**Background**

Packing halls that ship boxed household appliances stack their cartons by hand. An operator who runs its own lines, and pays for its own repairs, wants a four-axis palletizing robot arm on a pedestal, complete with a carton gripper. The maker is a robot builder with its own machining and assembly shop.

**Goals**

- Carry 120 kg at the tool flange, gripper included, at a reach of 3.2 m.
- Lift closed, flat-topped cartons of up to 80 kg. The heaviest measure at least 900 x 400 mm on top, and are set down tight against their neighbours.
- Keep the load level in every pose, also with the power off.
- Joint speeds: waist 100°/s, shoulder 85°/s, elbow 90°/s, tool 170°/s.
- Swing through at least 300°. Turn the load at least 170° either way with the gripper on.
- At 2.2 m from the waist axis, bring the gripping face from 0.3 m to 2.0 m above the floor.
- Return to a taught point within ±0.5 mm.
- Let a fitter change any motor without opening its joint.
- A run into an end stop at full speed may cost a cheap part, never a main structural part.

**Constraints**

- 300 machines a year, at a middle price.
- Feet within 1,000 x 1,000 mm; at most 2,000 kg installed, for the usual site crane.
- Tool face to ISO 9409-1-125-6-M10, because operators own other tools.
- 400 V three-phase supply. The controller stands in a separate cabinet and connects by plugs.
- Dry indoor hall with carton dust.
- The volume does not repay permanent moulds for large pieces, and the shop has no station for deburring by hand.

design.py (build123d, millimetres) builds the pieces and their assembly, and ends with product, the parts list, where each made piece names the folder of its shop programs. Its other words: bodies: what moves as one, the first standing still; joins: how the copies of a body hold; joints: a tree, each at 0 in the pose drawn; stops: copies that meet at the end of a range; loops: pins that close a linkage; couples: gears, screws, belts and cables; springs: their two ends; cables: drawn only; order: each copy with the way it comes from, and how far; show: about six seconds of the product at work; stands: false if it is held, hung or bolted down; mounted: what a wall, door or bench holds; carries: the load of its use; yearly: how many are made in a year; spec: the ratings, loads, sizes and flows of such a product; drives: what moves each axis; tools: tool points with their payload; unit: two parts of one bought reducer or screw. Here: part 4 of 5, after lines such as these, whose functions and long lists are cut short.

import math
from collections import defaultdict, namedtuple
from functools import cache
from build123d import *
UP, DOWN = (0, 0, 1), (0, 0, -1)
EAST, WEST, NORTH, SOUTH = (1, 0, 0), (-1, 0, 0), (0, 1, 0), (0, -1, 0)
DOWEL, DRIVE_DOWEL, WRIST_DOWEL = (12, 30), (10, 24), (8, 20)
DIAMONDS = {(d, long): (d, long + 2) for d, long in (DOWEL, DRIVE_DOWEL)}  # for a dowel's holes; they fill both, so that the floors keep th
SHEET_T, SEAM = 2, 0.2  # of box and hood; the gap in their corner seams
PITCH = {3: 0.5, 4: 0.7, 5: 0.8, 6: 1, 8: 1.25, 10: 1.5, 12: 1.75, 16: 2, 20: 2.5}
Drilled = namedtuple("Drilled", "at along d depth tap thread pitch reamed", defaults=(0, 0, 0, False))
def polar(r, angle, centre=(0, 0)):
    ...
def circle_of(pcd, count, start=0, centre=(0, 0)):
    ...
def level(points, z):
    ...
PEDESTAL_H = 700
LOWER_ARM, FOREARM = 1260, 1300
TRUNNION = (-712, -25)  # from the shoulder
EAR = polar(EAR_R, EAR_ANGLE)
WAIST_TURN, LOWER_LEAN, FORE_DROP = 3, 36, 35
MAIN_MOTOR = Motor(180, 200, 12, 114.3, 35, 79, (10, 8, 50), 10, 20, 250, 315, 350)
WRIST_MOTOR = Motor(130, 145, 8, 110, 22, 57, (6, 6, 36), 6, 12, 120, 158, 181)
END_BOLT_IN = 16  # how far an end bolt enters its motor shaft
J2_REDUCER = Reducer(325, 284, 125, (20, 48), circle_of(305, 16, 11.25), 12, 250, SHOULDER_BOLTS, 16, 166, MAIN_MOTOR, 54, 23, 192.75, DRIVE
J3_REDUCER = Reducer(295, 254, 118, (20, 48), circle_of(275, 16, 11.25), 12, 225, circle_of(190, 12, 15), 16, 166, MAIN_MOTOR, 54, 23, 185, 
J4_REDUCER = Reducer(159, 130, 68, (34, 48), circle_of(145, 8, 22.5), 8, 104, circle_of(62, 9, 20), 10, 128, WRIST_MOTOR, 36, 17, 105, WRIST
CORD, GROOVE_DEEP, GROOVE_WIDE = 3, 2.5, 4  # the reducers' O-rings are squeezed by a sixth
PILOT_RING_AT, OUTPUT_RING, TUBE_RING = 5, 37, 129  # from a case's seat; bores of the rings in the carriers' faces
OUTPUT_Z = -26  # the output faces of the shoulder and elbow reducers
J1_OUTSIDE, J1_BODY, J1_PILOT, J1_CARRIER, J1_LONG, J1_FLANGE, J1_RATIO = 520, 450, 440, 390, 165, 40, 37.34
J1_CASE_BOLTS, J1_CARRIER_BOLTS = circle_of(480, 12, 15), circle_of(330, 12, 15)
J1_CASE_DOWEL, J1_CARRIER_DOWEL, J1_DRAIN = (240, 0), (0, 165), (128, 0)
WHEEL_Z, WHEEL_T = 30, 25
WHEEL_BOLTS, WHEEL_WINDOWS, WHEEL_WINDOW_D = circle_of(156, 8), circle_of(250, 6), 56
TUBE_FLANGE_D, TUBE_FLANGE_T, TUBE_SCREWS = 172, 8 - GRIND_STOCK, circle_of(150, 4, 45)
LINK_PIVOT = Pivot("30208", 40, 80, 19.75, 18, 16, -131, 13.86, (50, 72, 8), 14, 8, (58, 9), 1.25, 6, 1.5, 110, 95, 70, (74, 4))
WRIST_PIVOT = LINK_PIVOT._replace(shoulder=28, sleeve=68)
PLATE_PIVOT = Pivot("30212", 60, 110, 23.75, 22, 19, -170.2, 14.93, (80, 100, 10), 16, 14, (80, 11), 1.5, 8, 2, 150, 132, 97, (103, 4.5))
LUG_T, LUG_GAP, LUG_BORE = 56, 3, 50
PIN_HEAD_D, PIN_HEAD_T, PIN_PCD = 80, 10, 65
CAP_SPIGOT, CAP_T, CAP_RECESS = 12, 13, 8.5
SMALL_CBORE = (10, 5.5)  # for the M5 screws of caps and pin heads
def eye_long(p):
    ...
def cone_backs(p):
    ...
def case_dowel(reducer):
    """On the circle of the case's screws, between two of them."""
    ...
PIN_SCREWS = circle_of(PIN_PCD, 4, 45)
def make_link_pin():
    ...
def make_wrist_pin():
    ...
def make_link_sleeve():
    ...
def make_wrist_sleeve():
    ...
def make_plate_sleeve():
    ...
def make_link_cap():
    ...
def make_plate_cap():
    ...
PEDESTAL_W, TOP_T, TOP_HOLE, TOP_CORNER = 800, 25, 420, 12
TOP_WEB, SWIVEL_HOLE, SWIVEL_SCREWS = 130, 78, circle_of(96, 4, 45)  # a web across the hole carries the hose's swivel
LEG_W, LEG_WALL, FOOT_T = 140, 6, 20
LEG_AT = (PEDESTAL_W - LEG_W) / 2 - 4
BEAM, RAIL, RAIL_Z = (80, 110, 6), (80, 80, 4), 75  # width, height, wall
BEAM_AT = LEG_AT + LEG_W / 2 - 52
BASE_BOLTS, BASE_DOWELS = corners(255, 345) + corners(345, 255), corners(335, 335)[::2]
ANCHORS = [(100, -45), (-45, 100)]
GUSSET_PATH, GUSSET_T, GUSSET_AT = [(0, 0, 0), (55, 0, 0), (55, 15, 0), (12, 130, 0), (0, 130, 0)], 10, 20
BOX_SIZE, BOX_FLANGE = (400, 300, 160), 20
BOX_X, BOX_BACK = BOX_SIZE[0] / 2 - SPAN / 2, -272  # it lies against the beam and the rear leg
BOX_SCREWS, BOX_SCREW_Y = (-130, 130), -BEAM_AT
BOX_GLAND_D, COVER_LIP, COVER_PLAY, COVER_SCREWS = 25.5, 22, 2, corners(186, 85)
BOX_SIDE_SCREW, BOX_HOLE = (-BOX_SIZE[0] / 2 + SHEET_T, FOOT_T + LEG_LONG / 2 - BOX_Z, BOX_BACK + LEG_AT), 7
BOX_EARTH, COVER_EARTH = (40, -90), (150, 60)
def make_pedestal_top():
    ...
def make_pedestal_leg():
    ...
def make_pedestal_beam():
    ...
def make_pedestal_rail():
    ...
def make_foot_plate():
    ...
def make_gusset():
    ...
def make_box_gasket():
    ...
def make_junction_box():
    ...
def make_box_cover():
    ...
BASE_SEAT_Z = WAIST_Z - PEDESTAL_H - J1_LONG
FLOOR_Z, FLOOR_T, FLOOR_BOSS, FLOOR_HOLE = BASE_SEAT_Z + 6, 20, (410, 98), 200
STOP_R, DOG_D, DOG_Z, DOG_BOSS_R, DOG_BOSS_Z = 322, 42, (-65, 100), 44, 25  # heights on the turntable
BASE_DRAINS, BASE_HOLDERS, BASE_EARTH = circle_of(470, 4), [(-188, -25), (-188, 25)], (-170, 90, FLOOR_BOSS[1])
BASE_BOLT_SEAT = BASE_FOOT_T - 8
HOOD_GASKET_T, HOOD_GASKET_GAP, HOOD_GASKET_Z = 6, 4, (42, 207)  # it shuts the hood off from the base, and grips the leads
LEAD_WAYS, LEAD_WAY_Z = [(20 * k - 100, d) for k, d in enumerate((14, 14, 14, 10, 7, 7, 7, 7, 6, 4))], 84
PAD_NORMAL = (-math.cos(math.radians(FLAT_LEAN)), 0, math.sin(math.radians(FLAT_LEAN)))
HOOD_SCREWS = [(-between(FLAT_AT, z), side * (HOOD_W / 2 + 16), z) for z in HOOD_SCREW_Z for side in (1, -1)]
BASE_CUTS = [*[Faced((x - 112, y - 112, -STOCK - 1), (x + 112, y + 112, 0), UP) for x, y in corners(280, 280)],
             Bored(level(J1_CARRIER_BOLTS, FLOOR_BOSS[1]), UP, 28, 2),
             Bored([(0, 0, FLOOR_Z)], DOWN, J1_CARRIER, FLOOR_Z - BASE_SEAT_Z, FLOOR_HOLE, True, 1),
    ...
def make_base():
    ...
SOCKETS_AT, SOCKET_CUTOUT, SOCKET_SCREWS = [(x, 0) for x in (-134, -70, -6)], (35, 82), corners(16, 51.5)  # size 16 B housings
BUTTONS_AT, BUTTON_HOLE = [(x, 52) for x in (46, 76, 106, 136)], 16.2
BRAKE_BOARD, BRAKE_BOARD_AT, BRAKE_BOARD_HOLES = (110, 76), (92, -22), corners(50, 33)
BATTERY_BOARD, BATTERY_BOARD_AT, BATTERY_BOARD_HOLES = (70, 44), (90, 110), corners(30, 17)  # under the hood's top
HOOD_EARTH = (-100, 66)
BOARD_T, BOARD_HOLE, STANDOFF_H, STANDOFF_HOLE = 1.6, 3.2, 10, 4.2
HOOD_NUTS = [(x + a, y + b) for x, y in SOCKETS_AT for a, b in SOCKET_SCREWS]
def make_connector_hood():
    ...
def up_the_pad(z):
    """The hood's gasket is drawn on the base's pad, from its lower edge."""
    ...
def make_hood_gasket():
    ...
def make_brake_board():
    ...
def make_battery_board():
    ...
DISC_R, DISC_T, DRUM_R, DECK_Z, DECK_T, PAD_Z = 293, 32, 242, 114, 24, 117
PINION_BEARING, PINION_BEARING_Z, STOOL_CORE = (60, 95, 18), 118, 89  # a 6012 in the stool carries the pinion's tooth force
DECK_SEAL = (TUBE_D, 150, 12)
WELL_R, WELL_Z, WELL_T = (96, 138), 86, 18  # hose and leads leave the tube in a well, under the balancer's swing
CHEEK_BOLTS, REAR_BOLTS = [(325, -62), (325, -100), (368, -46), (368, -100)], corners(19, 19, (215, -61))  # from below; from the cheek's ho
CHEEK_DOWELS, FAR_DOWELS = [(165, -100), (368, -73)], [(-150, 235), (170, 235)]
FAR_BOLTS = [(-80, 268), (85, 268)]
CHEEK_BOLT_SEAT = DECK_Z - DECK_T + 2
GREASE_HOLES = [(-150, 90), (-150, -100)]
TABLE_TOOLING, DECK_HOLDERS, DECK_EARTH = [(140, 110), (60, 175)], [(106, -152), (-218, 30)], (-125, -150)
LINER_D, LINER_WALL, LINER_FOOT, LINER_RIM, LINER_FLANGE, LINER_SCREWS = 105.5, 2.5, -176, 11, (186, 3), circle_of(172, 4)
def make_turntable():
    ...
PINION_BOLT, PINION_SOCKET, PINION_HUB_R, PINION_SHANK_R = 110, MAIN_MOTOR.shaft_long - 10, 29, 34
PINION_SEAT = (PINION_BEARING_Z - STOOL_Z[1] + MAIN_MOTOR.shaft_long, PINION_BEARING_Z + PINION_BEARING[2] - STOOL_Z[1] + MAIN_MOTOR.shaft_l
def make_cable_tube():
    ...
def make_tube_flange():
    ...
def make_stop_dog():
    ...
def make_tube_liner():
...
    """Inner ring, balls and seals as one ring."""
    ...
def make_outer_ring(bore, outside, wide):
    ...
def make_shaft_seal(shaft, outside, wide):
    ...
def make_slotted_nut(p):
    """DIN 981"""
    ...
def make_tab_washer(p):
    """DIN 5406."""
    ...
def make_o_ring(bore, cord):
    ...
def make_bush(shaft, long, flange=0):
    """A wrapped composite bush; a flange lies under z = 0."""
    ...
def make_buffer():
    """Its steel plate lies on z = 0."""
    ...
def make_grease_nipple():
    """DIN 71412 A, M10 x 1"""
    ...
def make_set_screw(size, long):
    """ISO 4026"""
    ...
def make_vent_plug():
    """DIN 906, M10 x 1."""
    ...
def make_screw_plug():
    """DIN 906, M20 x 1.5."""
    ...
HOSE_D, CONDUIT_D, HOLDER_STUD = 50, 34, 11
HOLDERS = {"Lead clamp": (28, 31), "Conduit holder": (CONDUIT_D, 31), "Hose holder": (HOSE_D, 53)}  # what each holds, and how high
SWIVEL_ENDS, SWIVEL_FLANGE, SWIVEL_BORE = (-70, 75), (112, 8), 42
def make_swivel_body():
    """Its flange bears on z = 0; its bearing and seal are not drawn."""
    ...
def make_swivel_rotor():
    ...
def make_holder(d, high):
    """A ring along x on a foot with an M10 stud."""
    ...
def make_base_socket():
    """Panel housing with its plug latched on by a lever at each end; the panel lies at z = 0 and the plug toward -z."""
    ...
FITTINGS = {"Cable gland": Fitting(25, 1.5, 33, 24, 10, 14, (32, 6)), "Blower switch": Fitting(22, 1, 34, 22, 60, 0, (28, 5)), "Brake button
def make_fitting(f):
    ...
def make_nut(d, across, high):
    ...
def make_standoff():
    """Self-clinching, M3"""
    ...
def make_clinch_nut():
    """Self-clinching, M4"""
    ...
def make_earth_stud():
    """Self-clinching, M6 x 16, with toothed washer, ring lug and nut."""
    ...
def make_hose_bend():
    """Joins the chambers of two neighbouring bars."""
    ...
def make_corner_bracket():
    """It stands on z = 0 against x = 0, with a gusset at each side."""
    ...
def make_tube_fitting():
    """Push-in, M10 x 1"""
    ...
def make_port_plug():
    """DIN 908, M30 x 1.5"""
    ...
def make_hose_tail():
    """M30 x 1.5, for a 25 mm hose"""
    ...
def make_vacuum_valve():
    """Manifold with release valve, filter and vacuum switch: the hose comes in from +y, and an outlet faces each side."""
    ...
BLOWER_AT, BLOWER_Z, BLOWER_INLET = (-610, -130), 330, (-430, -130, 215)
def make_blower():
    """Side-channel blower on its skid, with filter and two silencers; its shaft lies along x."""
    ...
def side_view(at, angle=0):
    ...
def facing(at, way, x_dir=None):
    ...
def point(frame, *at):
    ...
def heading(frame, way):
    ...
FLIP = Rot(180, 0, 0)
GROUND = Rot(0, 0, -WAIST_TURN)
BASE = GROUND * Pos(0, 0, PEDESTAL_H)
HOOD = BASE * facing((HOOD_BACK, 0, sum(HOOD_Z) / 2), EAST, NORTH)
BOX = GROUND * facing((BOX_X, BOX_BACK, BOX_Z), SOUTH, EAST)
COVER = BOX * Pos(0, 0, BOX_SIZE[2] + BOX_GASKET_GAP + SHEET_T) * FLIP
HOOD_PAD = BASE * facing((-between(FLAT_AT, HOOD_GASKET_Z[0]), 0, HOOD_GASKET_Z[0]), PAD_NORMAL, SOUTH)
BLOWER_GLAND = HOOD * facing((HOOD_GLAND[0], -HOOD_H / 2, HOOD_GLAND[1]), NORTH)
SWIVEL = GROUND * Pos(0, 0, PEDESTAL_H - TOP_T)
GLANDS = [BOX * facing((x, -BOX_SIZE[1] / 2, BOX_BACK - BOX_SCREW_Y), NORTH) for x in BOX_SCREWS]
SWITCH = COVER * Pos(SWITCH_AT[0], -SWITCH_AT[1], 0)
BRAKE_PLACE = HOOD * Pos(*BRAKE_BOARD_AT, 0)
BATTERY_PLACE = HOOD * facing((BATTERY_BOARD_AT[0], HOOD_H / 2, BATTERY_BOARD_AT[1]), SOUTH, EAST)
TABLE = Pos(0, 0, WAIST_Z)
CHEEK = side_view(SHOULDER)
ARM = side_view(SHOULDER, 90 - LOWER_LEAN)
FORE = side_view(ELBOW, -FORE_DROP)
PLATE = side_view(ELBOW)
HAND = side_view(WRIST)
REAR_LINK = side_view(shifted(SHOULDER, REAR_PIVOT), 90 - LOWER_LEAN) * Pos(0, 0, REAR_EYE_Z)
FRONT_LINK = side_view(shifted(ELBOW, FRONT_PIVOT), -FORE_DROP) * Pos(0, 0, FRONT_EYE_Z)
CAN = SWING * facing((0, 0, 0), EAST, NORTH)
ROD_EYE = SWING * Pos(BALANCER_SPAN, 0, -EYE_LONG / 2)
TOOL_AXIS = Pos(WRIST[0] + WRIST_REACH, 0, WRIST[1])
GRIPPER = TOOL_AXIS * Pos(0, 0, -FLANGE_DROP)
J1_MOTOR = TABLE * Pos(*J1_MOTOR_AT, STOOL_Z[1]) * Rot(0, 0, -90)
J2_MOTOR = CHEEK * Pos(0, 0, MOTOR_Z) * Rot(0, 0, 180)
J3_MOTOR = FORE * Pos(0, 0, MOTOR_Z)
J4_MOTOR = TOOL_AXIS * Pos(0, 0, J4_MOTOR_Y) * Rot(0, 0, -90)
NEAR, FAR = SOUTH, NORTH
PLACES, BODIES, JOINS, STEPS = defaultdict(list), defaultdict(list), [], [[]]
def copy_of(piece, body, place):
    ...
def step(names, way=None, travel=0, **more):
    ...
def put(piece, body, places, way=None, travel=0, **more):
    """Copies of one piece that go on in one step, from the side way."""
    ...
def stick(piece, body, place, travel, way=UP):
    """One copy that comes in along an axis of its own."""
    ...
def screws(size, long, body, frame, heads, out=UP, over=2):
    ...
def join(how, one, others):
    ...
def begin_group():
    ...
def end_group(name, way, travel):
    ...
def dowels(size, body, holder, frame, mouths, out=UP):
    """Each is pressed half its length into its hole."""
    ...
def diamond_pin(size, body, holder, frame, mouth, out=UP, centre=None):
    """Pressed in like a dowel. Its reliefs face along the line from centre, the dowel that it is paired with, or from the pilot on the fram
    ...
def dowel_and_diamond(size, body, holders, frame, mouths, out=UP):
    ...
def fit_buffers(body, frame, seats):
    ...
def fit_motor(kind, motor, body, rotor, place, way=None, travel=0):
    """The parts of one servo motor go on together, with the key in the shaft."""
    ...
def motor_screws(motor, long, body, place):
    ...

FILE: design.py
def fit_drive(axis, unit, kind, hub, case_body, out_body, seat, turned_out, motor_place):
    """A reducer goes into its hub from the output side. Its motor, with the input gear on it, comes from the other, and is changed that way."""
    gear = motor_place * Pos(0, 0, -unit.motor_at)
    mouth = (*case_dowel(unit), unit.flange[1])
    if unit.dowel == DRIVE_DOWEL:
        diamond_pin(unit.dowel, case_body, hub, seat, mouth, DOWN)
    else:  # so near the pilot, its play takes up the scatter
        dowels(unit.dowel, case_body, hub, seat, [mouth], DOWN)
    begin_group()
    step([copy_of(f"{axis} reducer case", case_body, seat), copy_of(f"{axis} reducer carrier", out_body, turned_out)])
    stick(f"O-ring {unit.body - 2 * GROOVE_DEEP:g}", case_body, seat * Pos(0, 0, unit.flange[1] + PILOT_RING_AT), unit.long)
    stick(f"O-ring {OUTPUT_RING}", out_body, seat * Pos(0, 0, GROOVE_DEEP / 2), 6, DOWN)
    end_group(f"{axis} reducer", heading(seat, DOWN), 200)
    begin_group()
    fit_motor(kind, unit.motor, case_body, f"{axis} rotor", motor_place)
    stick(f"{axis} input gear", f"{axis} rotor", gear, unit.motor.shaft_long, DOWN)
    screws(unit.motor.end_bolt, unit.motor_at - unit.motor.shaft_long - unit.gear_at + END_BOLT_IN, f"{axis} rotor", gear, [(0, 0, unit.gear_at)], DOWN)
    end_group(f"{axis} motor", heading(seat, UP), 200)
    motor_screws(unit.motor, 40 if unit.motor.bolt == 12 else 30, case_body, motor_place)


def fit_seal(p, body, frame, holder):
    join("press", holder, stick(f"Shaft seal {p.seal[0]}", body, frame * Pos(0, 0, 1), 20, DOWN))


def fit_pin(piece, body, frame, travel, lug):
    join("press", lug, stick(piece, body, frame, travel, DOWN))
    screws(5, 16, body, frame, level(PIN_SCREWS, -LUG_GAP - LUG_T - PIN_HEAD_T + SMALL_CBORE[1]), DOWN)


def fit_bearings(p, size, pin_body, eye_body, frame, cap, pin):
    """Both bearings, their sleeve, washer, nut and cap go in from the cap's side."""
    way, first, reach = heading(frame, UP), p.shoulder + p.cup, eye_long(p)
    bearing = lambda place: step([copy_of(f"Bearing {p.name} cup", eye_body, place), copy_of(f"Bearing {p.name} cone", pin_body, place)], way, reach + 10)
    bearing(frame * Pos(0, 0, first) * FLIP)
    stick(f"{size} sleeve", eye_body, frame * Pos(0, 0, first), reach)
    bearing(frame * Pos(0, 0, first + p.sleeve))
    stick(f"Tab washer M{p.bore}", pin_body, pin * Pos(0, 0, cone_backs(p)[1]), 30)
    stick(f"Slotted nut M{p.bore}", pin_body, frame * Pos(0, 0, cone_backs(p)[1] + p.washer), 30)
    begin_group()
    lid, = put(f"{cap} cap", eye_body, frame * Pos(0, 0, reach))
    stick(f"O-ring {p.outside - 4}", eye_body, frame * Pos(0, 0, reach - 6), 12, DOWN)
    end_group(lid.lower(), way, 20)
    screws(5, 16, eye_body, frame, level(circle_of(p.cap_pcd, 4, 45), reach + CAP_T - SMALL_CBORE[1]))


def fit_in_panel(piece, places):
    """A switch or gland goes in from the front, and its nut on from behind."""
    put(piece, "base", places, heading(places[0], DOWN), FITTINGS[piece].deep + 5)
    put(f"{piece} nut", "base", [place * Pos(0, 0, SHEET_T) for place in places], heading(places[0], UP), FITTINGS[piece].deep + 5)


def fit_earth(sheet, frame, at):
    join("press", sheet, stick("Earth stud", "base", frame * Pos(*at, 0), 10))  # the sheet flows into the ribs and groove under its flush head


def fit_pedestal():
    quarters = [GROUND * Rot(0, 0, 90 * k) for k in range(4)]
    feet = put("Foot plate", "base", [q * Pos(LEG_AT, LEG_AT, 0) for q in quarters])
    legs = put("Pedestal leg", "base", [q * Pos(LEG_AT, LEG_AT, FOOT_T) for q in quarters], UP, 50)
    for k, q in enumerate(quarters):  # MAG fillet welds
        join("weld", legs[k], feet[k])
        for piece, z in (("Pedestal rail", RAIL_Z), ("Pedestal beam", PEDESTAL_H - TOP_T - BEAM[1] / 2)):
            join("weld", stick(piece, "base", q * Pos(0, -BEAM_AT, z), 120, SOUTH), [legs[k - 1], legs[k - 2]])
        edge = LEG_AT + LEG_W / 2
        for place in (facing((edge, LEG_AT + GUSSET_AT + GUSSET_T, FOOT_T), SOUTH, EAST), facing((LEG_AT + GUSSET_AT, edge, FOOT_T), EAST, NORTH)):
            join("weld", stick("Gusset", "base", q * place, 30, EAST), [legs[k], feet[k]])
    join("weld", stick("Pedestal top", "base", GROUND * Pos(0, 0, PEDESTAL_H - TOP_T), 30), legs + [f"Pedestal beam-{k}" for k in range(1, 5)])
    put("Floor anchor", "base", [q * Pos(LEG_AT + x, LEG_AT + y, 0) for q in quarters for x, y in ANCHORS], UP, 60)
    dowel_and_diamond(DOWEL, "base", ["Pedestal top-1"], BASE, level(BASE_DOWELS, 0))
    step([copy_of("Swivel body", "base", SWIVEL), copy_of("Swivel rotor", "hose swivel", SWIVEL)], DOWN, 90)
    screws(6, 20, "base", SWIVEL, level(SWIVEL_SCREWS, -SWIVEL_FLANGE[1]), DOWN)
    begin_group()
    put("Junction box", "base", BOX)
    for x, y in COVER_SCREWS:
        way_in = [heading(BOX, move) for move in ((0, 0, -10), (-x / 2, 0, 0), (0, 0, 40))]
        join("press", "Junction box-1", put("Clinch nut", "base", BOX * Pos(x, y, BOX_SIZE[2] - SHEET_T) * FLIP, path=way_in))
    fit_earth("Junction box-1", BOX, BOX_EARTH)
    end_group("box", heading(BOX, UP), 200)
    top, depth = BOX_SIZE[1] / 2 - SHEET_T, BOX_BACK - BOX_SCREW_Y
    screws(6, 12, "base", BOX, [(x, top, depth) for x in BOX_SCREWS], SOUTH)
    put("Screw M6x12", "base", BOX * facing(BOX_SIDE_SCREW, EAST), path=[heading(BOX, (60, 0, 0)), heading(BOX, (0, 0, BOX_SIZE[2]))])
    fit_in_panel("Cable gland", GLANDS)
    begin_group()
    put("Box cover", "base", COVER)
    fit_earth("Box cover-1", COVER, COVER_EARTH)
    join("glue", "Box cover-1", stick("Box gasket", "base", COVER * Pos(0, 0, SHEET_T), 30))
    fit_in_panel("Blower switch", [SWITCH])
    end_group("box cover", heading(BOX, UP), 90)
    screws(4, 10, "base", COVER, level(COVER_SCREWS, 0), DOWN)
    put("Blower", "base", GROUND * Pos(*BLOWER_AT, 0), WEST, 100)  # it stands on the floor by its own weight


def fit_waist():
    """Gives the clamps between which the leads twist, and the deck's hose holder."""
    begin_group()
    put("Base", "base", BASE)
    diamond_pin(DRIVE_DOWEL, "base", "Base-1", BASE, (*J1_CARRIER_DOWEL, BASE_SEAT_Z))
    begin_group()
    step([copy_of("J1 reducer case", "turret", TABLE), copy_of("J1 reducer carrier", "base", TABLE * GROUND), copy_of("J1 centre gear", "J1 wheel", TABLE)])
    stick(f"O-ring {J1_PILOT - 2 * GROOVE_DEEP:g}", "turret", TABLE * Pos(0, 0, PILOT_RING_AT), 50)
    stick(f"O-ring {TUBE_RING}", "base", TABLE * Pos(0, 0, GROOVE_DEEP / 2 - J1_LONG), 6, DOWN)
    stick(f"O-ring {OUTPUT_RING}", "base", TABLE * GROUND * Pos(*J1_DRAIN, GROOVE_DEEP / 2 - J1_LONG), 6, DOWN)
    tube = TABLE * GROUND * Pos(0, 0, -J1_LONG - TUBE_FLANGE_T)
    begin_group()
    put("Cable tube", "base", tube)
    join("weld", "Cable tube-1", stick("Tube flange", "base", tube, 10, DOWN))  # TIG
    end_group("cable tube", DOWN, 300)
    screws(6, 20, "base", tube, level(TUBE_SCREWS, 0), DOWN)
    stick("Waist wheel", "J1 wheel", TABLE * Pos(0, 0, WHEEL_Z), 120)
    screws(8, 40, "J1 wheel", TABLE, level(WHEEL_BOLTS, WHEEL_Z + WHEEL_T))
    begin_group()
    put("Turntable", "turret", TABLE)
    for pair in (CHEEK_DOWELS, FAR_DOWELS):
        dowel_and_diamond(DOWEL, "turret", ["Turntable-1"], TABLE, level(pair, PAD_Z))
    diamond_pin(DRIVE_DOWEL, "turret", "Turntable-1", TABLE, (*J1_CASE_DOWEL, 0), DOWN)
    stick("Stop dog", "turret", TABLE * Pos(STOP_R, 0, 0), DOG_Z[1] + 10, DOWN)
    screws(12, 40, "turret", TABLE, [(STOP_R, 0, DECK_Z)])
    end_group("turret", UP, 140)
    screws(12, 55, "turret", TABLE, level(J1_CASE_BOLTS, -J1_FLANGE), DOWN)
    join("press", "Turntable-1", stick("Shaft seal 120", "turret", TABLE * Pos(0, 0, WELL_Z - 1) * FLIP, 30, DOWN))
    stick("Tube liner", "turret", TABLE, 300)
    screws(5, 12, "turret", TABLE, level(LINER_SCREWS, WELL_Z + LINER_FLANGE[1]))
    screws(6, 12, "turret", TABLE, [(*DECK_EARTH, DECK_Z)])
    put("Shoulder cheek", "turret", CHEEK, UP, 30)
    screws(20, 55, "turret", TABLE, level(CHEEK_BOLTS, CHEEK_BOLT_SEAT), DOWN)
    for at in REAR_BOLTS[2:] + REAR_BOLTS[:2]:
        put("Screw M20x75", "turret", TABLE * Pos(*at, PAD_Z + CHEEK_FOOT_T), path=[[0, 0, 100], [0, 120, 0]])
    end_group("waist", UP, 200)
    screws(16, 55, "base", BASE, level(J1_CARRIER_BOLTS, FLOOR_BOSS[1] + 2), DOWN)
    screws(6, 12, "base", BASE, [BASE_EARTH], DOWN)
    fit_grease("base", BASE, BASE_CUTS)
    clips = [holder("Lead clamp", "base", BASE, (*at, FLOOR_BOSS[1]), DOWN) for at in BASE_HOLDERS]
    clips.append(holder("Lead clamp", "turret", TABLE, (*DECK_HOLDERS[0], DECK_Z), UP, (*polar(1, -70), 0)))
    clips.append(holder("Hose holder", "turret", TABLE, (*DECK_HOLDERS[1], DECK_Z), UP, (*polar(1, 175), 0)))
    end_group("foot", UP, 30)
    screws(20, 55, "base", BASE, level(BASE_BOLTS, BASE_BOLT_SEAT))
    fill, *vents = [TABLE * Pos(*at, DECK_Z) for at in GREASE_HOLES + TABLE_TOOLING]
    put("Grease nipple", "turret", fill, UP, 15)
    put("Vent plug", "turret", vents, UP, 15)
    begin_group()
    fit_motor("Main", MAIN_MOTOR, "turret", "J1 rotor", J1_MOTOR)
    pinion = J1_MOTOR * Pos(0, 0, -MAIN_MOTOR.shaft_long)
    begin_group()
    put("Waist pinion", "J1 rotor", pinion)
    bearing = pinion * Pos(0, 0, PINION_SEAT[0])
    join("press", "Waist pinion-1", step([copy_of("Pinion bearing inner", "J1 rotor", bearing), copy_of("Pinion bearing outer", "turret", bearing)], UP, 100)[0])
    end_group("pinion", DOWN, 80)
    screws(10, PINION_BOLT, "J1 rotor", pinion, [(0, 0, END_BOLT_IN - PINION_BOLT)], DOWN)
    end_group("waist motor", UP, 220)
    motor_screws(MAIN_MOTOR, 40, "turret", J1_MOTOR)
    return clips

def fit_hood():
    join("glue", "Base-1", stick("Hood gasket", "base", HOOD_PAD, 20))
    begin_group()
    put("Connector hood", "base", HOOD)
    join("press", "Connector hood-1", put("Clinch nut", "base", [HOOD * Pos(*at, SHEET_T) for at in HOOD_NUTS], heading(HOOD, UP), 10))
    fit_earth("Connector hood-1", HOOD, HOOD_EARTH)
    fit_in_panel("Brake button", [HOOD * Pos(*at, 0) for at in BUTTONS_AT])
    fit_in_panel("Cable gland", [BLOWER_GLAND])
    for board, place, holes in (("Brake board", BRAKE_PLACE, BRAKE_BOARD_HOLES), ("Battery board", BATTERY_PLACE, BATTERY_BOARD_HOLES)):
        join("press", "Connector hood-1", put("Standoff", "base", [place * Pos(*at, 0) for at in holes], heading(place, DOWN), 12))
        stick(board, "base", place * Pos(0, 0, STANDOFF_H), 12)
        screws(3, 6, "base", place, level(holes, STANDOFF_H + BOARD_T), over=30)
    put("Base socket", "base", [HOOD * Pos(*at, 0) for at in SOCKETS_AT], heading(HOOD, DOWN), 30)
    screws(4, 10, "base", HOOD, level(HOOD_NUTS, -4), DOWN)
    end_group("hood", heading(BASE, WEST), 60)
    screws(6, 16, "base", BASE, [tuple(Vector(at) + Vector(PAD_NORMAL) * (HOOD_GASKET_GAP + SHEET_T)) for at in HOOD_SCREWS], PAD_NORMAL)


def fit_grease(body, frame, features):
    """A reducer's plug is taken out while grease goes in at its nipple."""
    for piece, size in (("Grease nipple", (10, 1)), ("Screw plug", (20, 1.5))):
        for port in [f for f in features if isinstance(f, Drilled) and (f.tap, f.pitch) == size]:
            stick(piece, body, frame * facing(port.at[0], -Vector(port.along)), 15)


def fit_shoulder():
    seat = CHEEK * Pos(0, 0, OUTPUT_Z)
    fit_drive("J2", J2_REDUCER, "Main", "Shoulder cheek-1", "turret", "lower arm", seat, ARM * Pos(0, 0, OUTPUT_Z), J2_MOTOR)
    screws(12, 60, "turret", seat, level(J2_REDUCER.case_bolts, J2_REDUCER.flange[0]), DOWN)
    fit_buffers("turret", CHEEK, BUFFER_SEATS)
    fit_grease("turret", CHEEK, CHEEK_CUTS)
    begin_group()
    put("Can tube", "balancer can", CAN)
    for piece, place, way in (("Can end", Pos(0, 0, CAN_Z[0]), DOWN), ("Can flange", Pos(0, 0, CAN_Z[1] - CAN_PLATE_T), UP), ("Can boss", Rot(90, 0, 0), UP), ("Can boss", Rot(-90, 0, 0), UP)):
        join("weld", "Can tube-1", stick(piece, "balancer can", CAN * place, 40, way))  # MAG
    for k, turn in enumerate((90, -90), 1):
        join("press", f"Can boss-{k}", stick("Trunnion bush", "balancer can", CAN * Rot(turn, 0, 0) * Pos(0, 0, CAN_BOSS_Y[1]) * FLIP, 30, DOWN))
    begin_group()
    put("Balancer rod", "balancer rod", CAN * Pos(0, 0, ROD_Z))
    begin_group()
    put("Balancer piston", "balancer rod", CAN * Pos(0, 0, PISTON_Z))
    for ring in ("Core ring", "Spring ring"):
        join("weld", "Balancer piston-1", stick(ring, "balancer rod", CAN * Pos(0, 0, PISTON_Z), 20))  # MAG
    end_group("spring plate", heading(CAN, DOWN), 70)
    stick("Rod nut", "balancer rod", CAN * Pos(0, 0, ROD_Z - PISTON_T) * FLIP, 40)
    end_group("piston", heading(CAN, UP), 560)
    for spring in ("Outer spring", "Inner spring", "Core spring"):
        stick(spring, "balancer can", CAN * Pos(0, 0, PISTON_Z), 620)
    begin_group()
    put("Can cover", "balancer can", CAN * Pos(0, 0, CAN_Z[1]))
    for ring in ("Core ring", "Spring ring"):
        join("weld", "Can cover-1", stick(ring, "balancer can", CAN * Pos(0, 0, CAN_Z[1] - SPRING_RING_H), 20, DOWN))  # MAG
    end_group("can cover", heading(CAN, UP), 230)  # under a press, against the springs
    screws(16, 50, "balancer can", CAN, level(CAN_BOLTS, CAN_Z[1] + CAN_PLATE_T))
    guide = CAN * Pos(0, 0, CAN_Z[1] + CAN_PLATE_T)
    begin_group()
    put("Rod guide", "balancer can", guide)
    for piece, z, way in (("Rod bush", -GUIDE_LONG, DOWN), ("Rod bush", -GUIDE_BUSH, UP), ("Rod wiper", GUIDE_FLANGE[1] - WIPER[2], UP)):
        join("press", "Rod guide-1", stick(piece, "balancer can", guide * Pos(0, 0, z), 70, way))
    fit_grease("balancer can", guide, GUIDE_CUTS)
    end_group("rod guide", heading(CAN, UP), 300)
    screws(5, 25, "balancer can", guide, level(GUIDE_SCREWS, GUIDE_FLANGE[1] - SMALL_CBORE[1]))
    stick("Rod eye", "balancer rod", ROD_EYE, 50, EAST)  # from here on a jack screw in the can's end holds the rod out
    fit_seal(LINK_PIVOT, "balancer rod", ROD_EYE, "Rod eye-1")
    put("Lower arm", "lower arm", ARM, FAR, 220)
    for unit, pilot in ((J2_REDUCER, (0, 0)), (J3_REDUCER, ARM_HEAD)):
        diamond_pin(DRIVE_DOWEL, "lower arm", "Lower arm-1", ARM * Pos(*pilot), (*unit.out_dowel, OUTPUT_Z))
    fit_grease("lower arm", ARM, ARM_CUTS)
    pin = ARM * Pos(*EAR, BALANCER_Z - EYE_LONG / 2)
    fit_pin("Balancer pin", "lower arm", pin, 150, "Lower arm-1")
    fit_bearings(LINK_PIVOT, "Link", "lower arm", "balancer rod", ROD_EYE, "Link", pin)
    end_group("lower arm", FAR, 400)
    screws(16, 55, "lower arm", ARM, level(J2_REDUCER.out_bolts, CUP_FLOOR + 2), DOWN)
    put("Far bracket", "turret", CHEEK, path=[[0, 0, 20], [0, 150, 0]])
    screws(20, 75, "turret", TABLE, level(FAR_BOLTS, PAD_Z + FAR_BOSS_H))
    for place in (CHEEK * Pos(*TRUNNION, TRUNNION_LUG[1]) * FLIP, CHEEK * Pos(*TRUNNION, mirrored(TRUNNION_LUG[1]))):
        stick("Trunnion pin", "turret", place, 70, DOWN)
        screws(5, 16, "turret", place, level(PIN_SCREWS, SMALL_CBORE[1] - PIN_HEAD_T), DOWN)
    stick("Screw plug", "balancer can", CAN * Pos(0, 0, CAN_Z[0] - CAN_END_T) * FLIP, 15)  # in place of the jack screw
    dowel_and_diamond(DRIVE_DOWEL, "turret", ["Shoulder cheek-1", "Far bracket-1"], CHEEK, BRIDGE_DOWELS, NORTH)
    put("Link bridge", "turret", CHEEK, UP, 120)
    screws(12, 50, "turret", CHEEK, bridge_bolts(BRIDGE_FOOT_T), NORTH, BRIDGE_LEG_H)


def fit_elbow():
    begin_group()
    put("Forearm", "forearm", FORE)
    seat = FORE * Pos(0, 0, OUTPUT_Z)
    fit_drive("J3", J3_REDUCER, "Main", "Forearm-1", "forearm", "lower arm", seat, ARM * Pos(*ARM_HEAD, OUTPUT_Z), J3_MOTOR)
    screws(12, 60, "forearm", seat, level(J3_REDUCER.case_bolts, J3_REDUCER.flange[0]), DOWN)
    fit_buffers("forearm", FORE, ELBOW_SEATS)
    fit_grease("forearm", FORE, FORE_CUTS)
    fit_seal(WRIST_PIVOT, "forearm", FORE * Pos(FOREARM, 0, WRIST_EYE_Z), "Forearm-1")
    end_group("forearm", NEAR, 100)
    screws(16, 55, "lower arm", ARM, level(at_head(J3_REDUCER.out_bolts), CUP_FLOOR + 2), DOWN)
    stick("Forearm dog", "forearm", FORE * Pos(*FORE_DOG_AT), FORE_DOG_Z[1] - FORE_DOG_Z[0], DOWN)
    stick("Set screw", "forearm", FORE * facing(SET_SCREW_AT, NORTH), SET_SCREW[1] + 10)
    shaft, eye = ARM * Pos(*ARM_HEAD, PLATE_EYE_Z) * FLIP, PLATE * Pos(0, 0, PLATE_EYE_Z) * FLIP
    stick("Plate shaft", "lower arm", shaft, 30)
    screws(10, 30, "lower arm", shaft, level(SHAFT_BOLTS, SHAFT_Z + SHAFT_FLANGE_T))
    begin_group()
    put("Triangular plate", "plate", PLATE)
    fit_seal(PLATE_PIVOT, "plate", eye, "Triangular plate-1")
    fit_buffers("plate", PLATE, [PLATE_SEAT])
    end_group("plate", FAR, 150)
    fit_bearings(PLATE_PIVOT, "Plate", "lower arm", "plate", eye, "Plate", shaft)


def fit_wrist():
    begin_group()
    put("Wrist housing", "wrist", HAND)
    put("Motor plate", "wrist", TOOL_AXIS, UP, 30)
    screws(8, 45, "wrist", TOOL_AXIS, level(MOTOR_PLATE_SCREWS, J4_MOTOR_Y - 9))
    seat = TOOL_AXIS * Pos(0, 0, J4_OUTPUT_Y)
    fit_drive("J4", J4_REDUCER, "Wrist", "Wrist housing-1", "wrist", "tool", seat, seat, J4_MOTOR)
    put("Reducer skirt", "wrist", TOOL_AXIS, DOWN, 60)
    screws(8, 100, "wrist", TOOL_AXIS, level(J4_REDUCER.case_bolts, SKIRT_SCREW_Y), DOWN)
    begin_group()
    put("Tool flange", "tool", TOOL_AXIS)
    dowels(WRIST_DOWEL, "tool", "Tool flange-1", seat, [(*J4_REDUCER.out_dowel, 0)])
    fit_grease("tool", TOOL_AXIS, FLANGE_CUTS)
    end_group("tool flange", DOWN, 80)
    screws(10, 40, "tool", TOOL_AXIS, level(J4_REDUCER.out_bolts, FLANGE_SCREW_Y), DOWN)
    fit_grease("wrist", TOOL_AXIS, MOTOR_PLATE_CUTS)
    end_group("wrist", EAST, 200)
    fit_pin("Wrist pin", "wrist", HAND * Pos(0, 0, WRIST_EYE_Z), 230, "Wrist housing-1")
    fit_bearings(WRIST_PIVOT, "Wrist", "wrist", "forearm", FORE * Pos(FOREARM, 0, WRIST_EYE_Z), "Link", HAND * Pos(0, 0, WRIST_EYE_Z))


def fit_link(piece, frame, long, first, ends):
    """A link with its seals goes in between its two lugs; then each end gets its pin and bearings."""
    body = piece.lower()
    turn = lambda way: Location() if way > 0 else FLIP
    eyes = [frame * Pos(x, 0, -EYE_LONG if way > 0 else 0) * turn(way) for x, way in ((0, first), (long, -first))]
    begin_group()
    put(piece, body, frame)
    for eye in eyes:
        fit_seal(LINK_PIVOT, body, eye, f"{piece}-1")
    end_group(body, heading(frame, NORTH), 150)
    for eye, way, (lug_body, lug) in zip(eyes, (first, -first), ends):
        pin = Pos(eye.position) * side_view((0, 0)) * turn(way)
        fit_pin("Link pin", lug_body, pin, 150, lug)
        fit_bearings(LINK_PIVOT, "Link", lug_body, body, eye, "Link", pin)


def fit_gripper():
    dowels(DRIVE_DOWEL, "tool", "Tool flange-1", GRIPPER, [(*FLANGE_DOWEL, 0)], DOWN)
    put("Adapter plate", "tool", GRIPPER, DOWN, 20)
    screws(10, 30, "tool", GRIPPER, level(FLANGE_BOLTS, -ADAPTER_T), DOWN)
    begin_group()
    beams = [GRIPPER * Pos(x, 0, -ADAPTER_T - CROSS_BEAM[1] / 2) * Rot(0, 0, turn) for x, turn in zip(CROSS_AT, (180, 0))]
    put("Cross beam", "tool", beams)
    for y in BAR_AT:
        bar = GRIPPER * Pos(0, y, BAR_TOP - BAR_H / 2)
        name = stick("Vacuum bar", "tool", bar, 20, DOWN)
        screws(6, 40, "tool", GRIPPER, [(x, y + s, -ADAPTER_T) for x in CROSS_AT for s in (-BAR_RIB_AT, BAR_RIB_AT)])
        for side in (1, -1):
            end = bar * facing((side * BAR_LONG / 2, 0, 0), (side, 0, 0), (0, side, 0))
            cap = end * Pos(0, 0, GASKET_GAP)
            stick("End gasket", "tool", end, 20)
            stick("End cap", "tool", cap, 20)
            screws(5, 20, "tool", cap, level(BAR_SCREWS, END_CAP_T - SMALL_CBORE[1]))
            corner = bar * Rot(0, 0, 90 - 90 * side) * Pos(CORNER_SCREW_X - CORNER_HOLE_AT, 0, BAR_H / 2)
            stick("Corner bracket", "tool", corner, 40)
            screws(6, 12, "tool", corner, [(CORNER_HOLE_AT, s, CORNER_WALL) for s in (-BAR_RIB_AT, BAR_RIB_AT)])
            screws(6, 12, "tool", corner, [(CORNER_WALL, 0, CORNER[2] / 2)], EAST)
        join("glue", name, stick("Foam pad", "tool", bar * Pos(0, 0, -BAR_H / 2 - FOAM_T), 20, DOWN))
        stick("Port plug" if abs(y) < BAR_AT[3] else "Hose tail", "tool", bar * Pos(FEED_AT, 0, BAR_H / 2), 15)
        stick("Vent plug" if abs(y) < BAR_AT[3] else "Tube fitting", "tool", bar * Pos(SENSE_AT, 0, BAR_H / 2), 15)
    for pair in ((1, 2), (3, 4)):
        for x in BEND_AT:
            bend = stick("Hose bend", "tool", GRIPPER * Pos(x, (BAR_AT[pair[0] - 1] + BAR_AT[pair[1] - 1]) / 2, BAR_TOP), 15)
            join("glue", bend, [f"Vacuum bar-{k}" for k in pair])
    end_group("gripper", DOWN, 150)
    screws(8, 30, "tool", GRIPPER, level(ADAPTER_SCREWS, 0))
    put("Vacuum valve", "tool", GRIPPER, EAST, 200)
    screws(6, 20, "tool", GRIPPER, level(VALVE_SCREWS, 8))


def holder(kind, body, frame, at, out, along=EAST):
    """Screws a holder on, and gives the point and direction of what it holds."""
    place = frame * facing(at, out, along)
    stick(kind, body, place, 15)
    return [body, point(place, 0, 0, HOLDERS[kind][1]), heading(place, EAST)]


# Screws are of class 10.9, and 12.9 in the drives; they and the rod's threads are set with thread-locker.
# The motors' flanges, the motor plate's spigot, the liner's flange and the gripper's ports are laid in liquid sealant.
fit_pedestal()
*BASE_CLIPS, DECK_CLIP, DECK_HOSE_CLIP = fit_waist()
fit_hood()
fit_shoulder()
fit_elbow()
fit_wrist()
fit_link("Rear link", REAR_LINK, LOWER_ARM, -1, (("turret", "Link bridge-1"), ("plate", "Triangular plate-1")))
fit_link("Front link", FRONT_LINK, FOREARM, 1, (("plate", "Triangular plate-1"), ("wrist", "Wrist housing-1")))
fit_gripper()
LINK_BACK = LINK_PARTING - LINK_T / 2
CHEEK_CLIP = holder("Conduit holder", "turret", CHEEK, (*CHEEK_HOLDER, CHEEK_Z[1]), UP, (*polar(1, -40), 0))
ARM_CLIPS = [holder("Conduit holder", "lower arm", ARM, (*at, ARM_Z[0]), DOWN) for at in ARM_HOLDERS]
FORE_CLIPS = [holder("Conduit holder", "forearm", FORE, at, UP, (*polar(1, turn), 0)) for at, turn in zip(FORE_HOLDERS, (-55, 0))]
WRIST_CLIP = holder("Conduit holder", "wrist", TOOL_AXIS, PLATE_HOLDER_AT, SOUTH)
REAR_CLIPS = [holder("Hose holder", "rear link", REAR_LINK, (*at, LINK_BACK), DOWN, (*polar(1, turn), 0)) for at, turn in zip(REAR_HOLDERS[::-1], (12, 8))]
PLATE_CLIP = holder("Hose holder", "plate", PLATE, (*PLATE_HOLDER, PLATE_Z[0]), DOWN)
FRONT_CLIPS = [holder("Hose holder", "front link", FRONT_LINK, (*at, LINK_BACK), DOWN) for at in FRONT_HOLDERS]
SCREW_SIZES = {name: tuple(map(int, name[7:].split("x"))) for name in PLACES if name.startswith("Screw M")}

if __name__ == "__main__":
    def copies(piece, shape):
        return [place * shape for place in PLACES[piece]]

    def screw_copies(size, long):
        return copies(f"Screw M{size}x{long}", make_screw(size, long))

    link_pin = make_link_pin()
    assembly = Compound(children=[
        *copies("Foot plate", make_foot_plate()),  # Foot plate
        *copies("Pedestal leg", make_pedestal_leg()),  # Pedestal leg
        *copies("Pedestal rail", make_pedestal_rail()),  # Pedestal rail
        *copies("Pedestal beam", make_pedestal_beam()),  # Pedestal beam
        *copies("Gusset", make_gusset()),  # Gusset
        *copies("Pedestal top", make_pedestal_top()),  # Pedestal top
        *copies("Floor anchor", make_anchor()),  # Floor anchor
        *copies("Swivel body", make_swivel_body()),  # Swivel body
        *copies("Swivel rotor", make_swivel_rotor()),  # Swivel rotor
        *copies("Junction box", make_junction_box()),  # Junction box
        *copies("Clinch nut", make_clinch_nut()),  # Clinch nut
        *copies("Earth stud", make_earth_stud()),  # Earth stud
        *copies("Cable gland", make_fitting(FITTINGS["Cable gland"])),  # Cable gland
        *copies("Cable gland nut", make_nut(FITTINGS["Cable gland"].d, *FITTINGS["Cable gland"].nut)),  # Cable gland nut
        *copies("Box cover", make_box_cover()),  # Box cover
        *copies("Box gasket", make_box_gasket()),  # Box gasket
        *copies("Blower switch", make_fitting(FITTINGS["Blower switch"])),  # Blower switch
        *copies("Blower switch nut", make_nut(FITTINGS["Blower switch"].d, *FITTINGS["Blower switch"].nut)),  # Blower switch nut
        *copies("Blower", make_blower()),  # Blower
        *copies("Base", make_base()),  # Base
        *copies("J1 reducer case", make_waist_case()),  # J1 reducer case
        *copies("J1 reducer carrier", make_waist_carrier()),  # J1 reducer carrier
        *copies("J1 centre gear", make_waist_sleeve()),  # J1 centre gear
        *copies("O-ring 435", make_o_ring(435, CORD)),  # O-ring 435
        *copies("O-ring 129", make_o_ring(129, CORD)),  # O-ring 129
        *copies("Cable tube", make_cable_tube()),  # Cable tube
        *copies("Tube flange", make_tube_flange()),  # Tube flange
        *copies("Waist wheel", make_waist_wheel()),  # Waist wheel
        *copies("Turntable", make_turntable()),  # Turntable
        *copies("Dowel 12x30", make_dowel(*DOWEL)),  # Dowel 12x30
        *copies("Shoulder cheek", make_shoulder_cheek()),  # Shoulder cheek
        *copies("Stop dog", make_stop_dog()),  # Stop dog
        *copies("Shaft seal 120", make_shaft_seal(*DECK_SEAL)),  # Shaft seal 120
        *copies("Tube liner", make_tube_liner()),  # Tube liner
        *copies("Screw plug", make_screw_plug()),  # Screw plug
        *copies("Lead clamp", make_holder(*HOLDERS["Lead clamp"])),  # Lead clamp
        *copies("Conduit holder", make_holder(*HOLDERS["Conduit holder"])),  # Conduit holder
        *copies("Grease nipple", make_grease_nipple()),  # Grease nipple
        *copies("Vent plug", make_vent_plug()),  # Vent plug
        *copies("Main motor stator", make_stator(MAIN_MOTOR)),  # Main motor stator
        *copies("Main motor rotor", make_rotor(MAIN_MOTOR)),  # Main motor rotor
        *copies("Main motor brake", make_brake(MAIN_MOTOR)),  # Main motor brake
        *copies("Main motor encoder", make_encoder(MAIN_MOTOR)),  # Main motor encoder
        *copies("Main motor key", make_key(MAIN_MOTOR)),  # Main motor key
        *copies("Waist pinion", make_waist_pinion()),  # Waist pinion
        *copies("Pinion bearing inner", make_inner_ring(*PINION_BEARING)),  # Pinion bearing inner
        *copies("Pinion bearing outer", make_outer_ring(*PINION_BEARING)),  # Pinion bearing outer
        *copies("Hood gasket", make_hood_gasket()),  # Hood gasket
        *copies("Connector hood", make_connector_hood()),  # Connector hood
        *copies("Brake button", make_fitting(FITTINGS["Brake button"])),  # Brake button
        *copies("Brake button nut", make_nut(FITTINGS["Brake button"].d, *FITTINGS["Brake button"].nut)),  # Brake button nut
        *copies("Standoff", make_standoff()),  # Standoff
        *copies("Brake board", make_brake_board()),  # Brake board
        *copies("Battery board", make_battery_board()),  # Battery board
        *copies("Base socket", make_base_socket()),  # Base socket
        *copies("J2 reducer case", make_reducer_case(J2_REDUCER)),  # J2 reducer case
        *copies("J2 reducer carrier", make_reducer_carrier(J2_REDUCER)),  # J2 reducer carrier
        *copies("O-ring 279", make_o_ring(279, CORD)),  # O-ring 279
        *copies("O-ring 37", make_o_ring(37, CORD)),  # O-ring 37
        *copies("J2 input gear", make_input_gear(J2_REDUCER)),  # J2 input gear
        *copies("Stop buffer", make_buffer()),  # Stop buffer
        *copies("Can tube", make_can_tube()),  # Can tube
        *copies("Can end", make_can_end()),  # Can end
        *copies("Can flange", make_can_flange()),  # Can flange
        *copies("Can boss", make_can_boss()),  # Can boss
        *copies("Trunnion bush", make_bush(TRUNNION_D, 20, 56)),  # Trunnion bush
        *copies("Balancer rod", make_balancer_rod()),  # Balancer rod
        *copies("Balancer piston", make_balancer_piston()),  # Balancer piston
        *copies("Spring ring", make_spring_ring()),  # Spring ring
        *copies("Core ring", make_core_ring()),  # Core ring
        *copies("Rod nut", make_nut(ROD_THREAD, *ROD_NUT)),  # Rod nut
        *copies("Outer spring", make_outer_spring()),  # Outer spring
        *copies("Inner spring", make_inner_spring()),  # Inner spring
        *copies("Core spring", make_core_spring()),  # Core spring
        *copies("Can cover", make_can_cover()),  # Can cover
        *copies("Rod guide", make_rod_guide()),  # Rod guide
        *copies("Rod bush", make_bush(ROD_D, GUIDE_BUSH)),  # Rod bush
        *copies("Rod wiper", make_shaft_seal(*WIPER)),  # Rod wiper
        *copies("Rod eye", make_rod_eye()),  # Rod eye
        *copies("Shaft seal 50", make_shaft_seal(*LINK_PIVOT.seal)),  # Shaft seal 50
        *copies("Lower arm", make_lower_arm()),  # Lower arm
        *copies("Balancer pin", link_pin),  # Balancer pin
        *copies("Bearing 30208 cup", make_bearing_cup(LINK_PIVOT)),  # Bearing 30208 cup

        *copies("Bearing 30208 cone", make_bearing_cone(LINK_PIVOT)),  # Bearing 30208 cone
        *copies("Link sleeve", make_link_sleeve()),  # Link sleeve
        *copies("Tab washer M40", make_tab_washer(LINK_PIVOT)),  # Tab washer M40
        *copies("Slotted nut M40", make_slotted_nut(LINK_PIVOT)),  # Slotted nut M40
        *copies("Link cap", make_link_cap()),  # Link cap
        *copies("O-ring 76", make_o_ring(76, 2)),  # O-ring 76
        *copies("Far bracket", make_far_bracket()),  # Far bracket
        *copies("Trunnion pin", make_trunnion_pin()),  # Trunnion pin
        *copies("Link bridge", make_link_bridge()),  # Link bridge
        *copies("Forearm", make_forearm()),  # Forearm
        *copies("J3 reducer case", make_reducer_case(J3_REDUCER)),  # J3 reducer case
        *copies("J3 reducer carrier", make_reducer_carrier(J3_REDUCER)),  # J3 reducer carrier
        *copies("O-ring 249", make_o_ring(249, CORD)),  # O-ring 249
        *copies("J3 input gear", make_input_gear(J3_REDUCER)),  # J3 input gear
        *copies("Forearm dog", make_forearm_dog()),  # Forearm dog
        *copies("Set screw", make_set_screw(*SET_SCREW)),  # Set screw
        *copies("Plate shaft", make_plate_shaft()),  # Plate shaft
        *copies("Triangular plate", make_triangular_plate()),  # Triangular plate
        *copies("Shaft seal 80", make_shaft_seal(*PLATE_PIVOT.seal)),  # Shaft seal 80
        *copies("Bearing 30212 cup", make_bearing_cup(PLATE_PIVOT)),  # Bearing 30212 cup
        *copies("Bearing 30212 cone", make_bearing_cone(PLATE_PIVOT)),  # Bearing 30212 cone
        *copies("Plate sleeve", make_plate_sleeve()),  # Plate sleeve
        *copies("Tab washer M60", make_tab_washer(PLATE_PIVOT)),  # Tab washer M60
        *copies("Slotted nut M60", make_slotted_nut(PLATE_PIVOT)),  # Slotted nut M60
        *copies("Plate cap", make_plate_cap()),  # Plate cap
        *copies("O-ring 106", make_o_ring(106, 2)),  # O-ring 106
        *copies("Wrist housing", make_wrist_housing()),  # Wrist housing
        *copies("Motor plate", make_motor_plate()),  # Motor plate
        *copies("J4 reducer case", make_reducer_case(J4_REDUCER)),  # J4 reducer case
        *copies("J4 reducer carrier", make_reducer_carrier(J4_REDUCER)),  # J4 reducer carrier
        *copies("O-ring 125", make_o_ring(125, CORD)),  # O-ring 125
        *copies("Wrist motor stator", make_stator(WRIST_MOTOR)),  # Wrist motor stator
        *copies("Wrist motor rotor", make_rotor(WRIST_MOTOR)),  # Wrist motor rotor
        *copies("Wrist motor brake", make_brake(WRIST_MOTOR)),  # Wrist motor brake
        *copies("Wrist motor encoder", make_encoder(WRIST_MOTOR)),  # Wrist motor encoder
        *copies("Wrist motor key", make_key(WRIST_MOTOR)),  # Wrist motor key
        *copies("J4 input gear", make_input_gear(J4_REDUCER)),  # J4 input gear
        *copies("Reducer skirt", make_reducer_skirt()),  # Reducer skirt
        *copies("Tool flange", make_tool_flange()),  # Tool flange
        *copies("Wrist pin", make_wrist_pin()),  # Wrist pin
        *copies("Wrist sleeve", make_wrist_sleeve()),  # Wrist sleeve
        *copies("Rear link", make_rear_link()),  # Rear link
        *copies("Link pin", link_pin),  # Link pin
        *copies("Front link", make_front_link()),  # Front link
        *copies("Dowel 10x24", make_dowel(*DRIVE_DOWEL)),  # Dowel 10x24
        *copies("Dowel 8x20", make_dowel(*WRIST_DOWEL)),  # Dowel 8x20
        *copies("Diamond pin 12x32", make_diamond_pin(*DIAMONDS[DOWEL])),  # Diamond pin 12x32
        *copies("Diamond pin 10x26", make_diamond_pin(*DIAMONDS[DRIVE_DOWEL])),  # Diamond pin 10x26
        *copies("Adapter plate", make_adapter_plate()),  # Adapter plate
        *copies("Cross beam", make_cross_beam()),  # Cross beam
        *copies("Vacuum bar", make_vacuum_bar()),  # Vacuum bar
        *copies("End gasket", make_end_gasket()),  # End gasket
        *copies("End cap", make_end_cap()),  # End cap
        *copies("Corner bracket", make_corner_bracket()),  # Corner bracket
        *copies("Tube fitting", make_tube_fitting()),  # Tube fitting
        *copies("Foam pad", make_foam_pad()),  # Foam pad
        *copies("Hose tail", make_hose_tail()),  # Hose tail
        *copies("Port plug", make_port_plug()),  # Port plug
        *copies("Hose bend", make_hose_bend()),  # Hose bend
        *copies("Vacuum valve", make_vacuum_valve()),  # Vacuum valve
        *copies("Hose holder", make_holder(*HOLDERS["Hose holder"])),  # Hose holder
        *screw_copies(3, 6),  # Screw M3x6
        *screw_copies(4, 10),  # Screw M4x10
        *screw_copies(5, 12),  # Screw M5x12
        *screw_copies(5, 16),  # Screw M5x16
        *screw_copies(5, 20),  # Screw M5x20
        *screw_copies(5, 25),  # Screw M5x25
        *screw_copies(6, 12),  # Screw M6x12
        *screw_copies(6, 16),  # Screw M6x16
        *screw_copies(6, 20),  # Screw M6x20
        *screw_copies(6, 40),  # Screw M6x40
        *screw_copies(6, 70),  # Screw M6x70
        *screw_copies(8, 30),  # Screw M8x30
        *screw_copies(8, 40),  # Screw M8x40
        *screw_copies(8, 45),  # Screw M8x45
        *screw_copies(8, 100),  # Screw M8x100
        *screw_copies(10, 30),  # Screw M10x30
        *screw_copies(10, 40),  # Screw M10x40
        *screw_copies(10, 80),  # Screw M10x80
        *screw_copies(10, 110),  # Screw M10x110
        *screw_copies(12, 40),  # Screw M12x40
        *screw_copies(12, 50),  # Screw M12x50
        *screw_copies(12, 55),  # Screw M12x55
        *screw_copies(12, 60),  # Screw M12x60
        *screw_copies(16, 50),  # Screw M16x50
        *screw_copies(16, 55),  # Screw M16x55
        *screw_copies(20, 55),  # Screw M20x55
        *screw_copies(20, 75),  # Screw M20x75
    ])

YELLOW, GREY = "#eaa62b paint", "#5c636b paint"
MAIN_MOTOR_NAME = "AC servo motor 180 flange, 400 V, 5.5 kW, 35 N m at 1500 rpm, 3000 rpm at most, with thermal protector, 24 V brake and multi-turn absolute encoder"
WRIST_MOTOR_NAME = "AC servo motor 130 flange, 400 V, 1.5 kW, 7.2 N m at 2000 rpm, 3000 rpm at most, with thermal protector, 24 V brake and multi-turn absolute encoder"
J1_REDUCER_NAME = "hollow cycloidal reducer, RV-500C class, 37.34 to 1, 4900 N m"
SWIVEL_NAME = "flanged rotary union for 50 mm vacuum hose, with ball bearing, seal and two hose clips"
PINION_BEARING_NAME = "sealed ball bearing 6012-2RS, {} x {} x {}".format(*PINION_BEARING)
RING_BORES = [*[round(d - 2 * GROOVE_DEEP) for d in (J1_PILOT, J2_REDUCER.body, J3_REDUCER.body, J4_REDUCER.body)], TUBE_RING, OUTPUT_RING]


def made(material, finish, *names, **more):
    return {n: {"folder": n.lower().replace(" ", "_"), "material": material, "finish": finish, **more} for n in names}


def bought(name, finish, grams, material="steel", **more):
    return {"bought": name, "material": material, "finish": finish, "grams": grams, **more}


def thread(male, d, pitch, start, end):
    return {"male": male, "d": d, "pitch": pitch, "from": list(start), "to": list(end)}


def tapped_in(points, size, z0, z1):
    return [thread(False, size, PITCH[size], (*at, z0), (*at, z1)) for at in points]


def stud(size, long, pitch=0):
    return [thread(True, size, pitch or PITCH[size], (0, 0, 0), (0, 0, -long))]


def motor_pieces(kind, name, motor, grams):
    end = -motor.shaft_long
    return {f"{kind} motor stator": bought(name, "black paint", grams[0]),
            f"{kind} motor rotor": bought(name, "ground steel", grams[1], threads=tapped_in([(0, 0)], motor.end_bolt, end, end + 22)),
            f"{kind} motor brake": bought(name, "#85888f paint", grams[2]),
            f"{kind} motor encoder": bought(name, "black plastic", grams[3]),
            f"{kind} motor key": bought(name, "steel", grams[4])}


def reducer_pieces(axis, name, unit, grams):
    return {f"{axis} reducer case": bought(name, "blackened steel", grams[0]),
            f"{axis} reducer carrier": bought(name, "ground steel", grams[1], threads=tapped_in(unit.out_bolts, unit.out_bolt, 0, 1.75 * unit.out_bolt)),
            f"{axis} input gear": bought(name, "ground steel", grams[2])}


def pivot_pieces(p, nut, grams):
    name = f"taper roller bearing {p.name}, {p.bore} x {p.outside} x {p.width}"
    return {f"Bearing {p.name} cup": bought(name, "ground steel", grams[0], "bearing steel 100Cr6"),
            f"Bearing {p.name} cone": bought(name, "ground steel", grams[1], "bearing steel 100Cr6"),
            f"Tab washer M{p.bore}": bought(f"tab washer DIN 5406 MB{nut}", "steel", grams[2]),
            f"Slotted nut M{p.bore}": bought(f"slotted lock nut DIN 981 KM{nut}, M{p.bore} x {p.pitch}", "blackened steel", grams[3], threads=[thread(False, p.bore, p.pitch, (0, 0, 0), (0, 0, p.nut[1]))]),
            f"O-ring {p.outside - 4}": {"bought": f"ORING {p.outside - 4}x2"}}


def fitting_pieces(piece, name, finish, grams):
    f = FITTINGS[piece]
    return {piece: bought(name, finish, grams, "PA6", threads=[thread(True, f.d, f.pitch, (0, 0, 0), (0, 0, 9))]),
            f"{piece} nut": bought(name, finish, 3, "PA6", threads=[thread(False, f.d, f.pitch, (0, 0, 0), (0, 0, f.nut[1]))])}


def seal_piece(size, grams):
    return {f"Shaft seal {size[0]}": bought("rotary shaft seal {} x {} x {}, type A, nbr".format(*size), "black rubber", grams, "rubber")}


def hinge(name, on, moves, at, axis=NORTH, **more):
    return {"name": name, "type": "hinge", "on": on, "moves": moves, "at": list(at), "axis": list(axis), **more}


def in_plane(at):
    return [at[0], 0, at[1]]


def via(body, frame, at, way):
    return [body, point(frame, *at), heading(frame, tuple(Vector(way).normalized()))]


def plug(body, frame, motor, which):
    """A lead's end in a motor's power (0) or encoder (1) plug."""
    return via(body, frame, motor_sockets(motor)[which], SOUTH)


def cable(d, finish, *through):
    return {"d": d, "finish": finish, "through": list(through)}


def beside(route, a, b):
    """The way of one lead in a bundle: a and b off the bundle's middle."""
    side, last, way_of_lead = Vector(NORTH), Vector(EAST), []
    for body, at, way in route:
        way = Vector(way)
        side -= (last + way) * (side.dot(way) / (1 + last.dot(way)))
        way_of_lead.append([body, [round(v, 1) for v in Vector(at) + side * a + way.cross(side) * b], list(last := way)])
    return way_of_lead


def through_gasket(way):
    return via("base", HOOD_PAD, (-LEAD_WAYS[way][0], up_the_pad(LEAD_WAY_Z), HOOD_GASKET_T / 2), DOWN)


def from_socket(socket, k):
    """Lead k leaves a socket, and enters the base by the hood's gasket."""
    return [via("base", HOOD, (SOCKETS_AT[socket][0], 16 * k - 30, 18), UP), through_gasket(4 * socket + k)]


def riser(clip, x, y):
    """Under the base's floor and up the liner. The leads twist over the 0.7 m or more between their clamps, by 250 degrees a metre at most."""
    return [clip, via("base", BASE, (x - 70, y, 62), EAST), via("base", BASE, (x, y, 130), UP), via("turret", TABLE, (x, y, 84), UP)]


def to_motor(body, frame, motor, which, lead_in, way):
    """The last bend of a lead, in the motor's frame, and its plug."""
    x, y, z = motor_sockets(motor)[which]
    return [via(body, frame, (x + lead_in[0], y + lead_in[1], z + lead_in[2]), way), plug(body, frame, motor, which)]


ELBOW_ANGLE = 90 + LOWER_LEAN - FORE_DROP
ROD_THREADS = [thread(True, ROD_THREAD, ROD_PITCH, (0, 0, -ROD_ENDS[0]), (0, 0, -4)), thread(True, ROD_THREAD, ROD_PITCH, (0, 0, ROD_LONG + ROD_ENDS[1]), (0, 0, ROD_LONG + 4))]
EYE_THREADS = [thread(False, ROD_THREAD, ROD_PITCH, (-EYE_NECK, 0, EYE_LONG / 2), (ROD_ENDS[1] + 2 - EYE_NECK, 0, EYE_LONG / 2))]
BLACK, HOSE, CONDUIT, EARTH = "black rubber", "#8f8878 plastic", "#b4b6b4 plastic", "#8fb52a plastic"
ARM_RISER = [*riser(BASE_CLIPS[1], -14, -28), via("turret", TABLE, (-6, -70, 122), (0.3, -0.92, 0.2)), via("turret", TABLE, (78, -119, 160), (0.88, -0.2, 0.43)),
             via("turret", TABLE, (116, -128, 250), UP), via("turret", TABLE, (118, -134, 350), UP), via("turret", TABLE, (118, -184, 405), SOUTH)]
LOWER_CONDUIT = [via("turret", TABLE, (134, -228, 350), (0.5, 0, -0.87)), CHEEK_CLIP, via("turret", TABLE, (440, -176, 100), (0.82, 0.2, -0.53)),
                 via("turret", TABLE, (530, 50, 45), (0.1, 1, 0)), via("lower arm", ARM, (-110, -180, -255), (0.75, 0.6, -0.25)), *ARM_CLIPS,
                 via("lower arm", ARM, (1180, 150, -196), (0.8, 0.6, 0.1)), via("forearm", FORE, (-20, 290, 60), (0.6, 0, 0.8)), via("forearm", FORE, (130, 222, 172), (0.6, -0.8, 0.1))]
UPPER_CONDUIT = [FORE_CLIPS[0], via("forearm", FORE, (450, -10, 168), (1, -0.05, 0)), FORE_CLIPS[1], via("forearm", FORE, (1060, -120, 150), (1, -0.3, 0)), WRIST_CLIP]
TURRET_RISER = [*riser(BASE_CLIPS[0], 20, -24), via("turret", TABLE, (50, -56, 121), (0.62, -0.74, 0.2)), DECK_CLIP]
# The loop lets J4 turn 190 degrees each way, and the controller holds it there while this gripper is on
WRIST_LOOP = [via("wrist", TOOL_AXIS, (125, 360, 205), (0.1, 0.85, -0.5)), via("wrist", TOOL_AXIS, (25, 530, 20), (-0.15, 0.1, -1)), via("tool", GRIPPER, (110, 370, 40), (0.55, -0.83, 0))]
BOARD_TOP, HOSE_BEND = STANDOFF_H + BOARD_T, 3 * HOSE_D
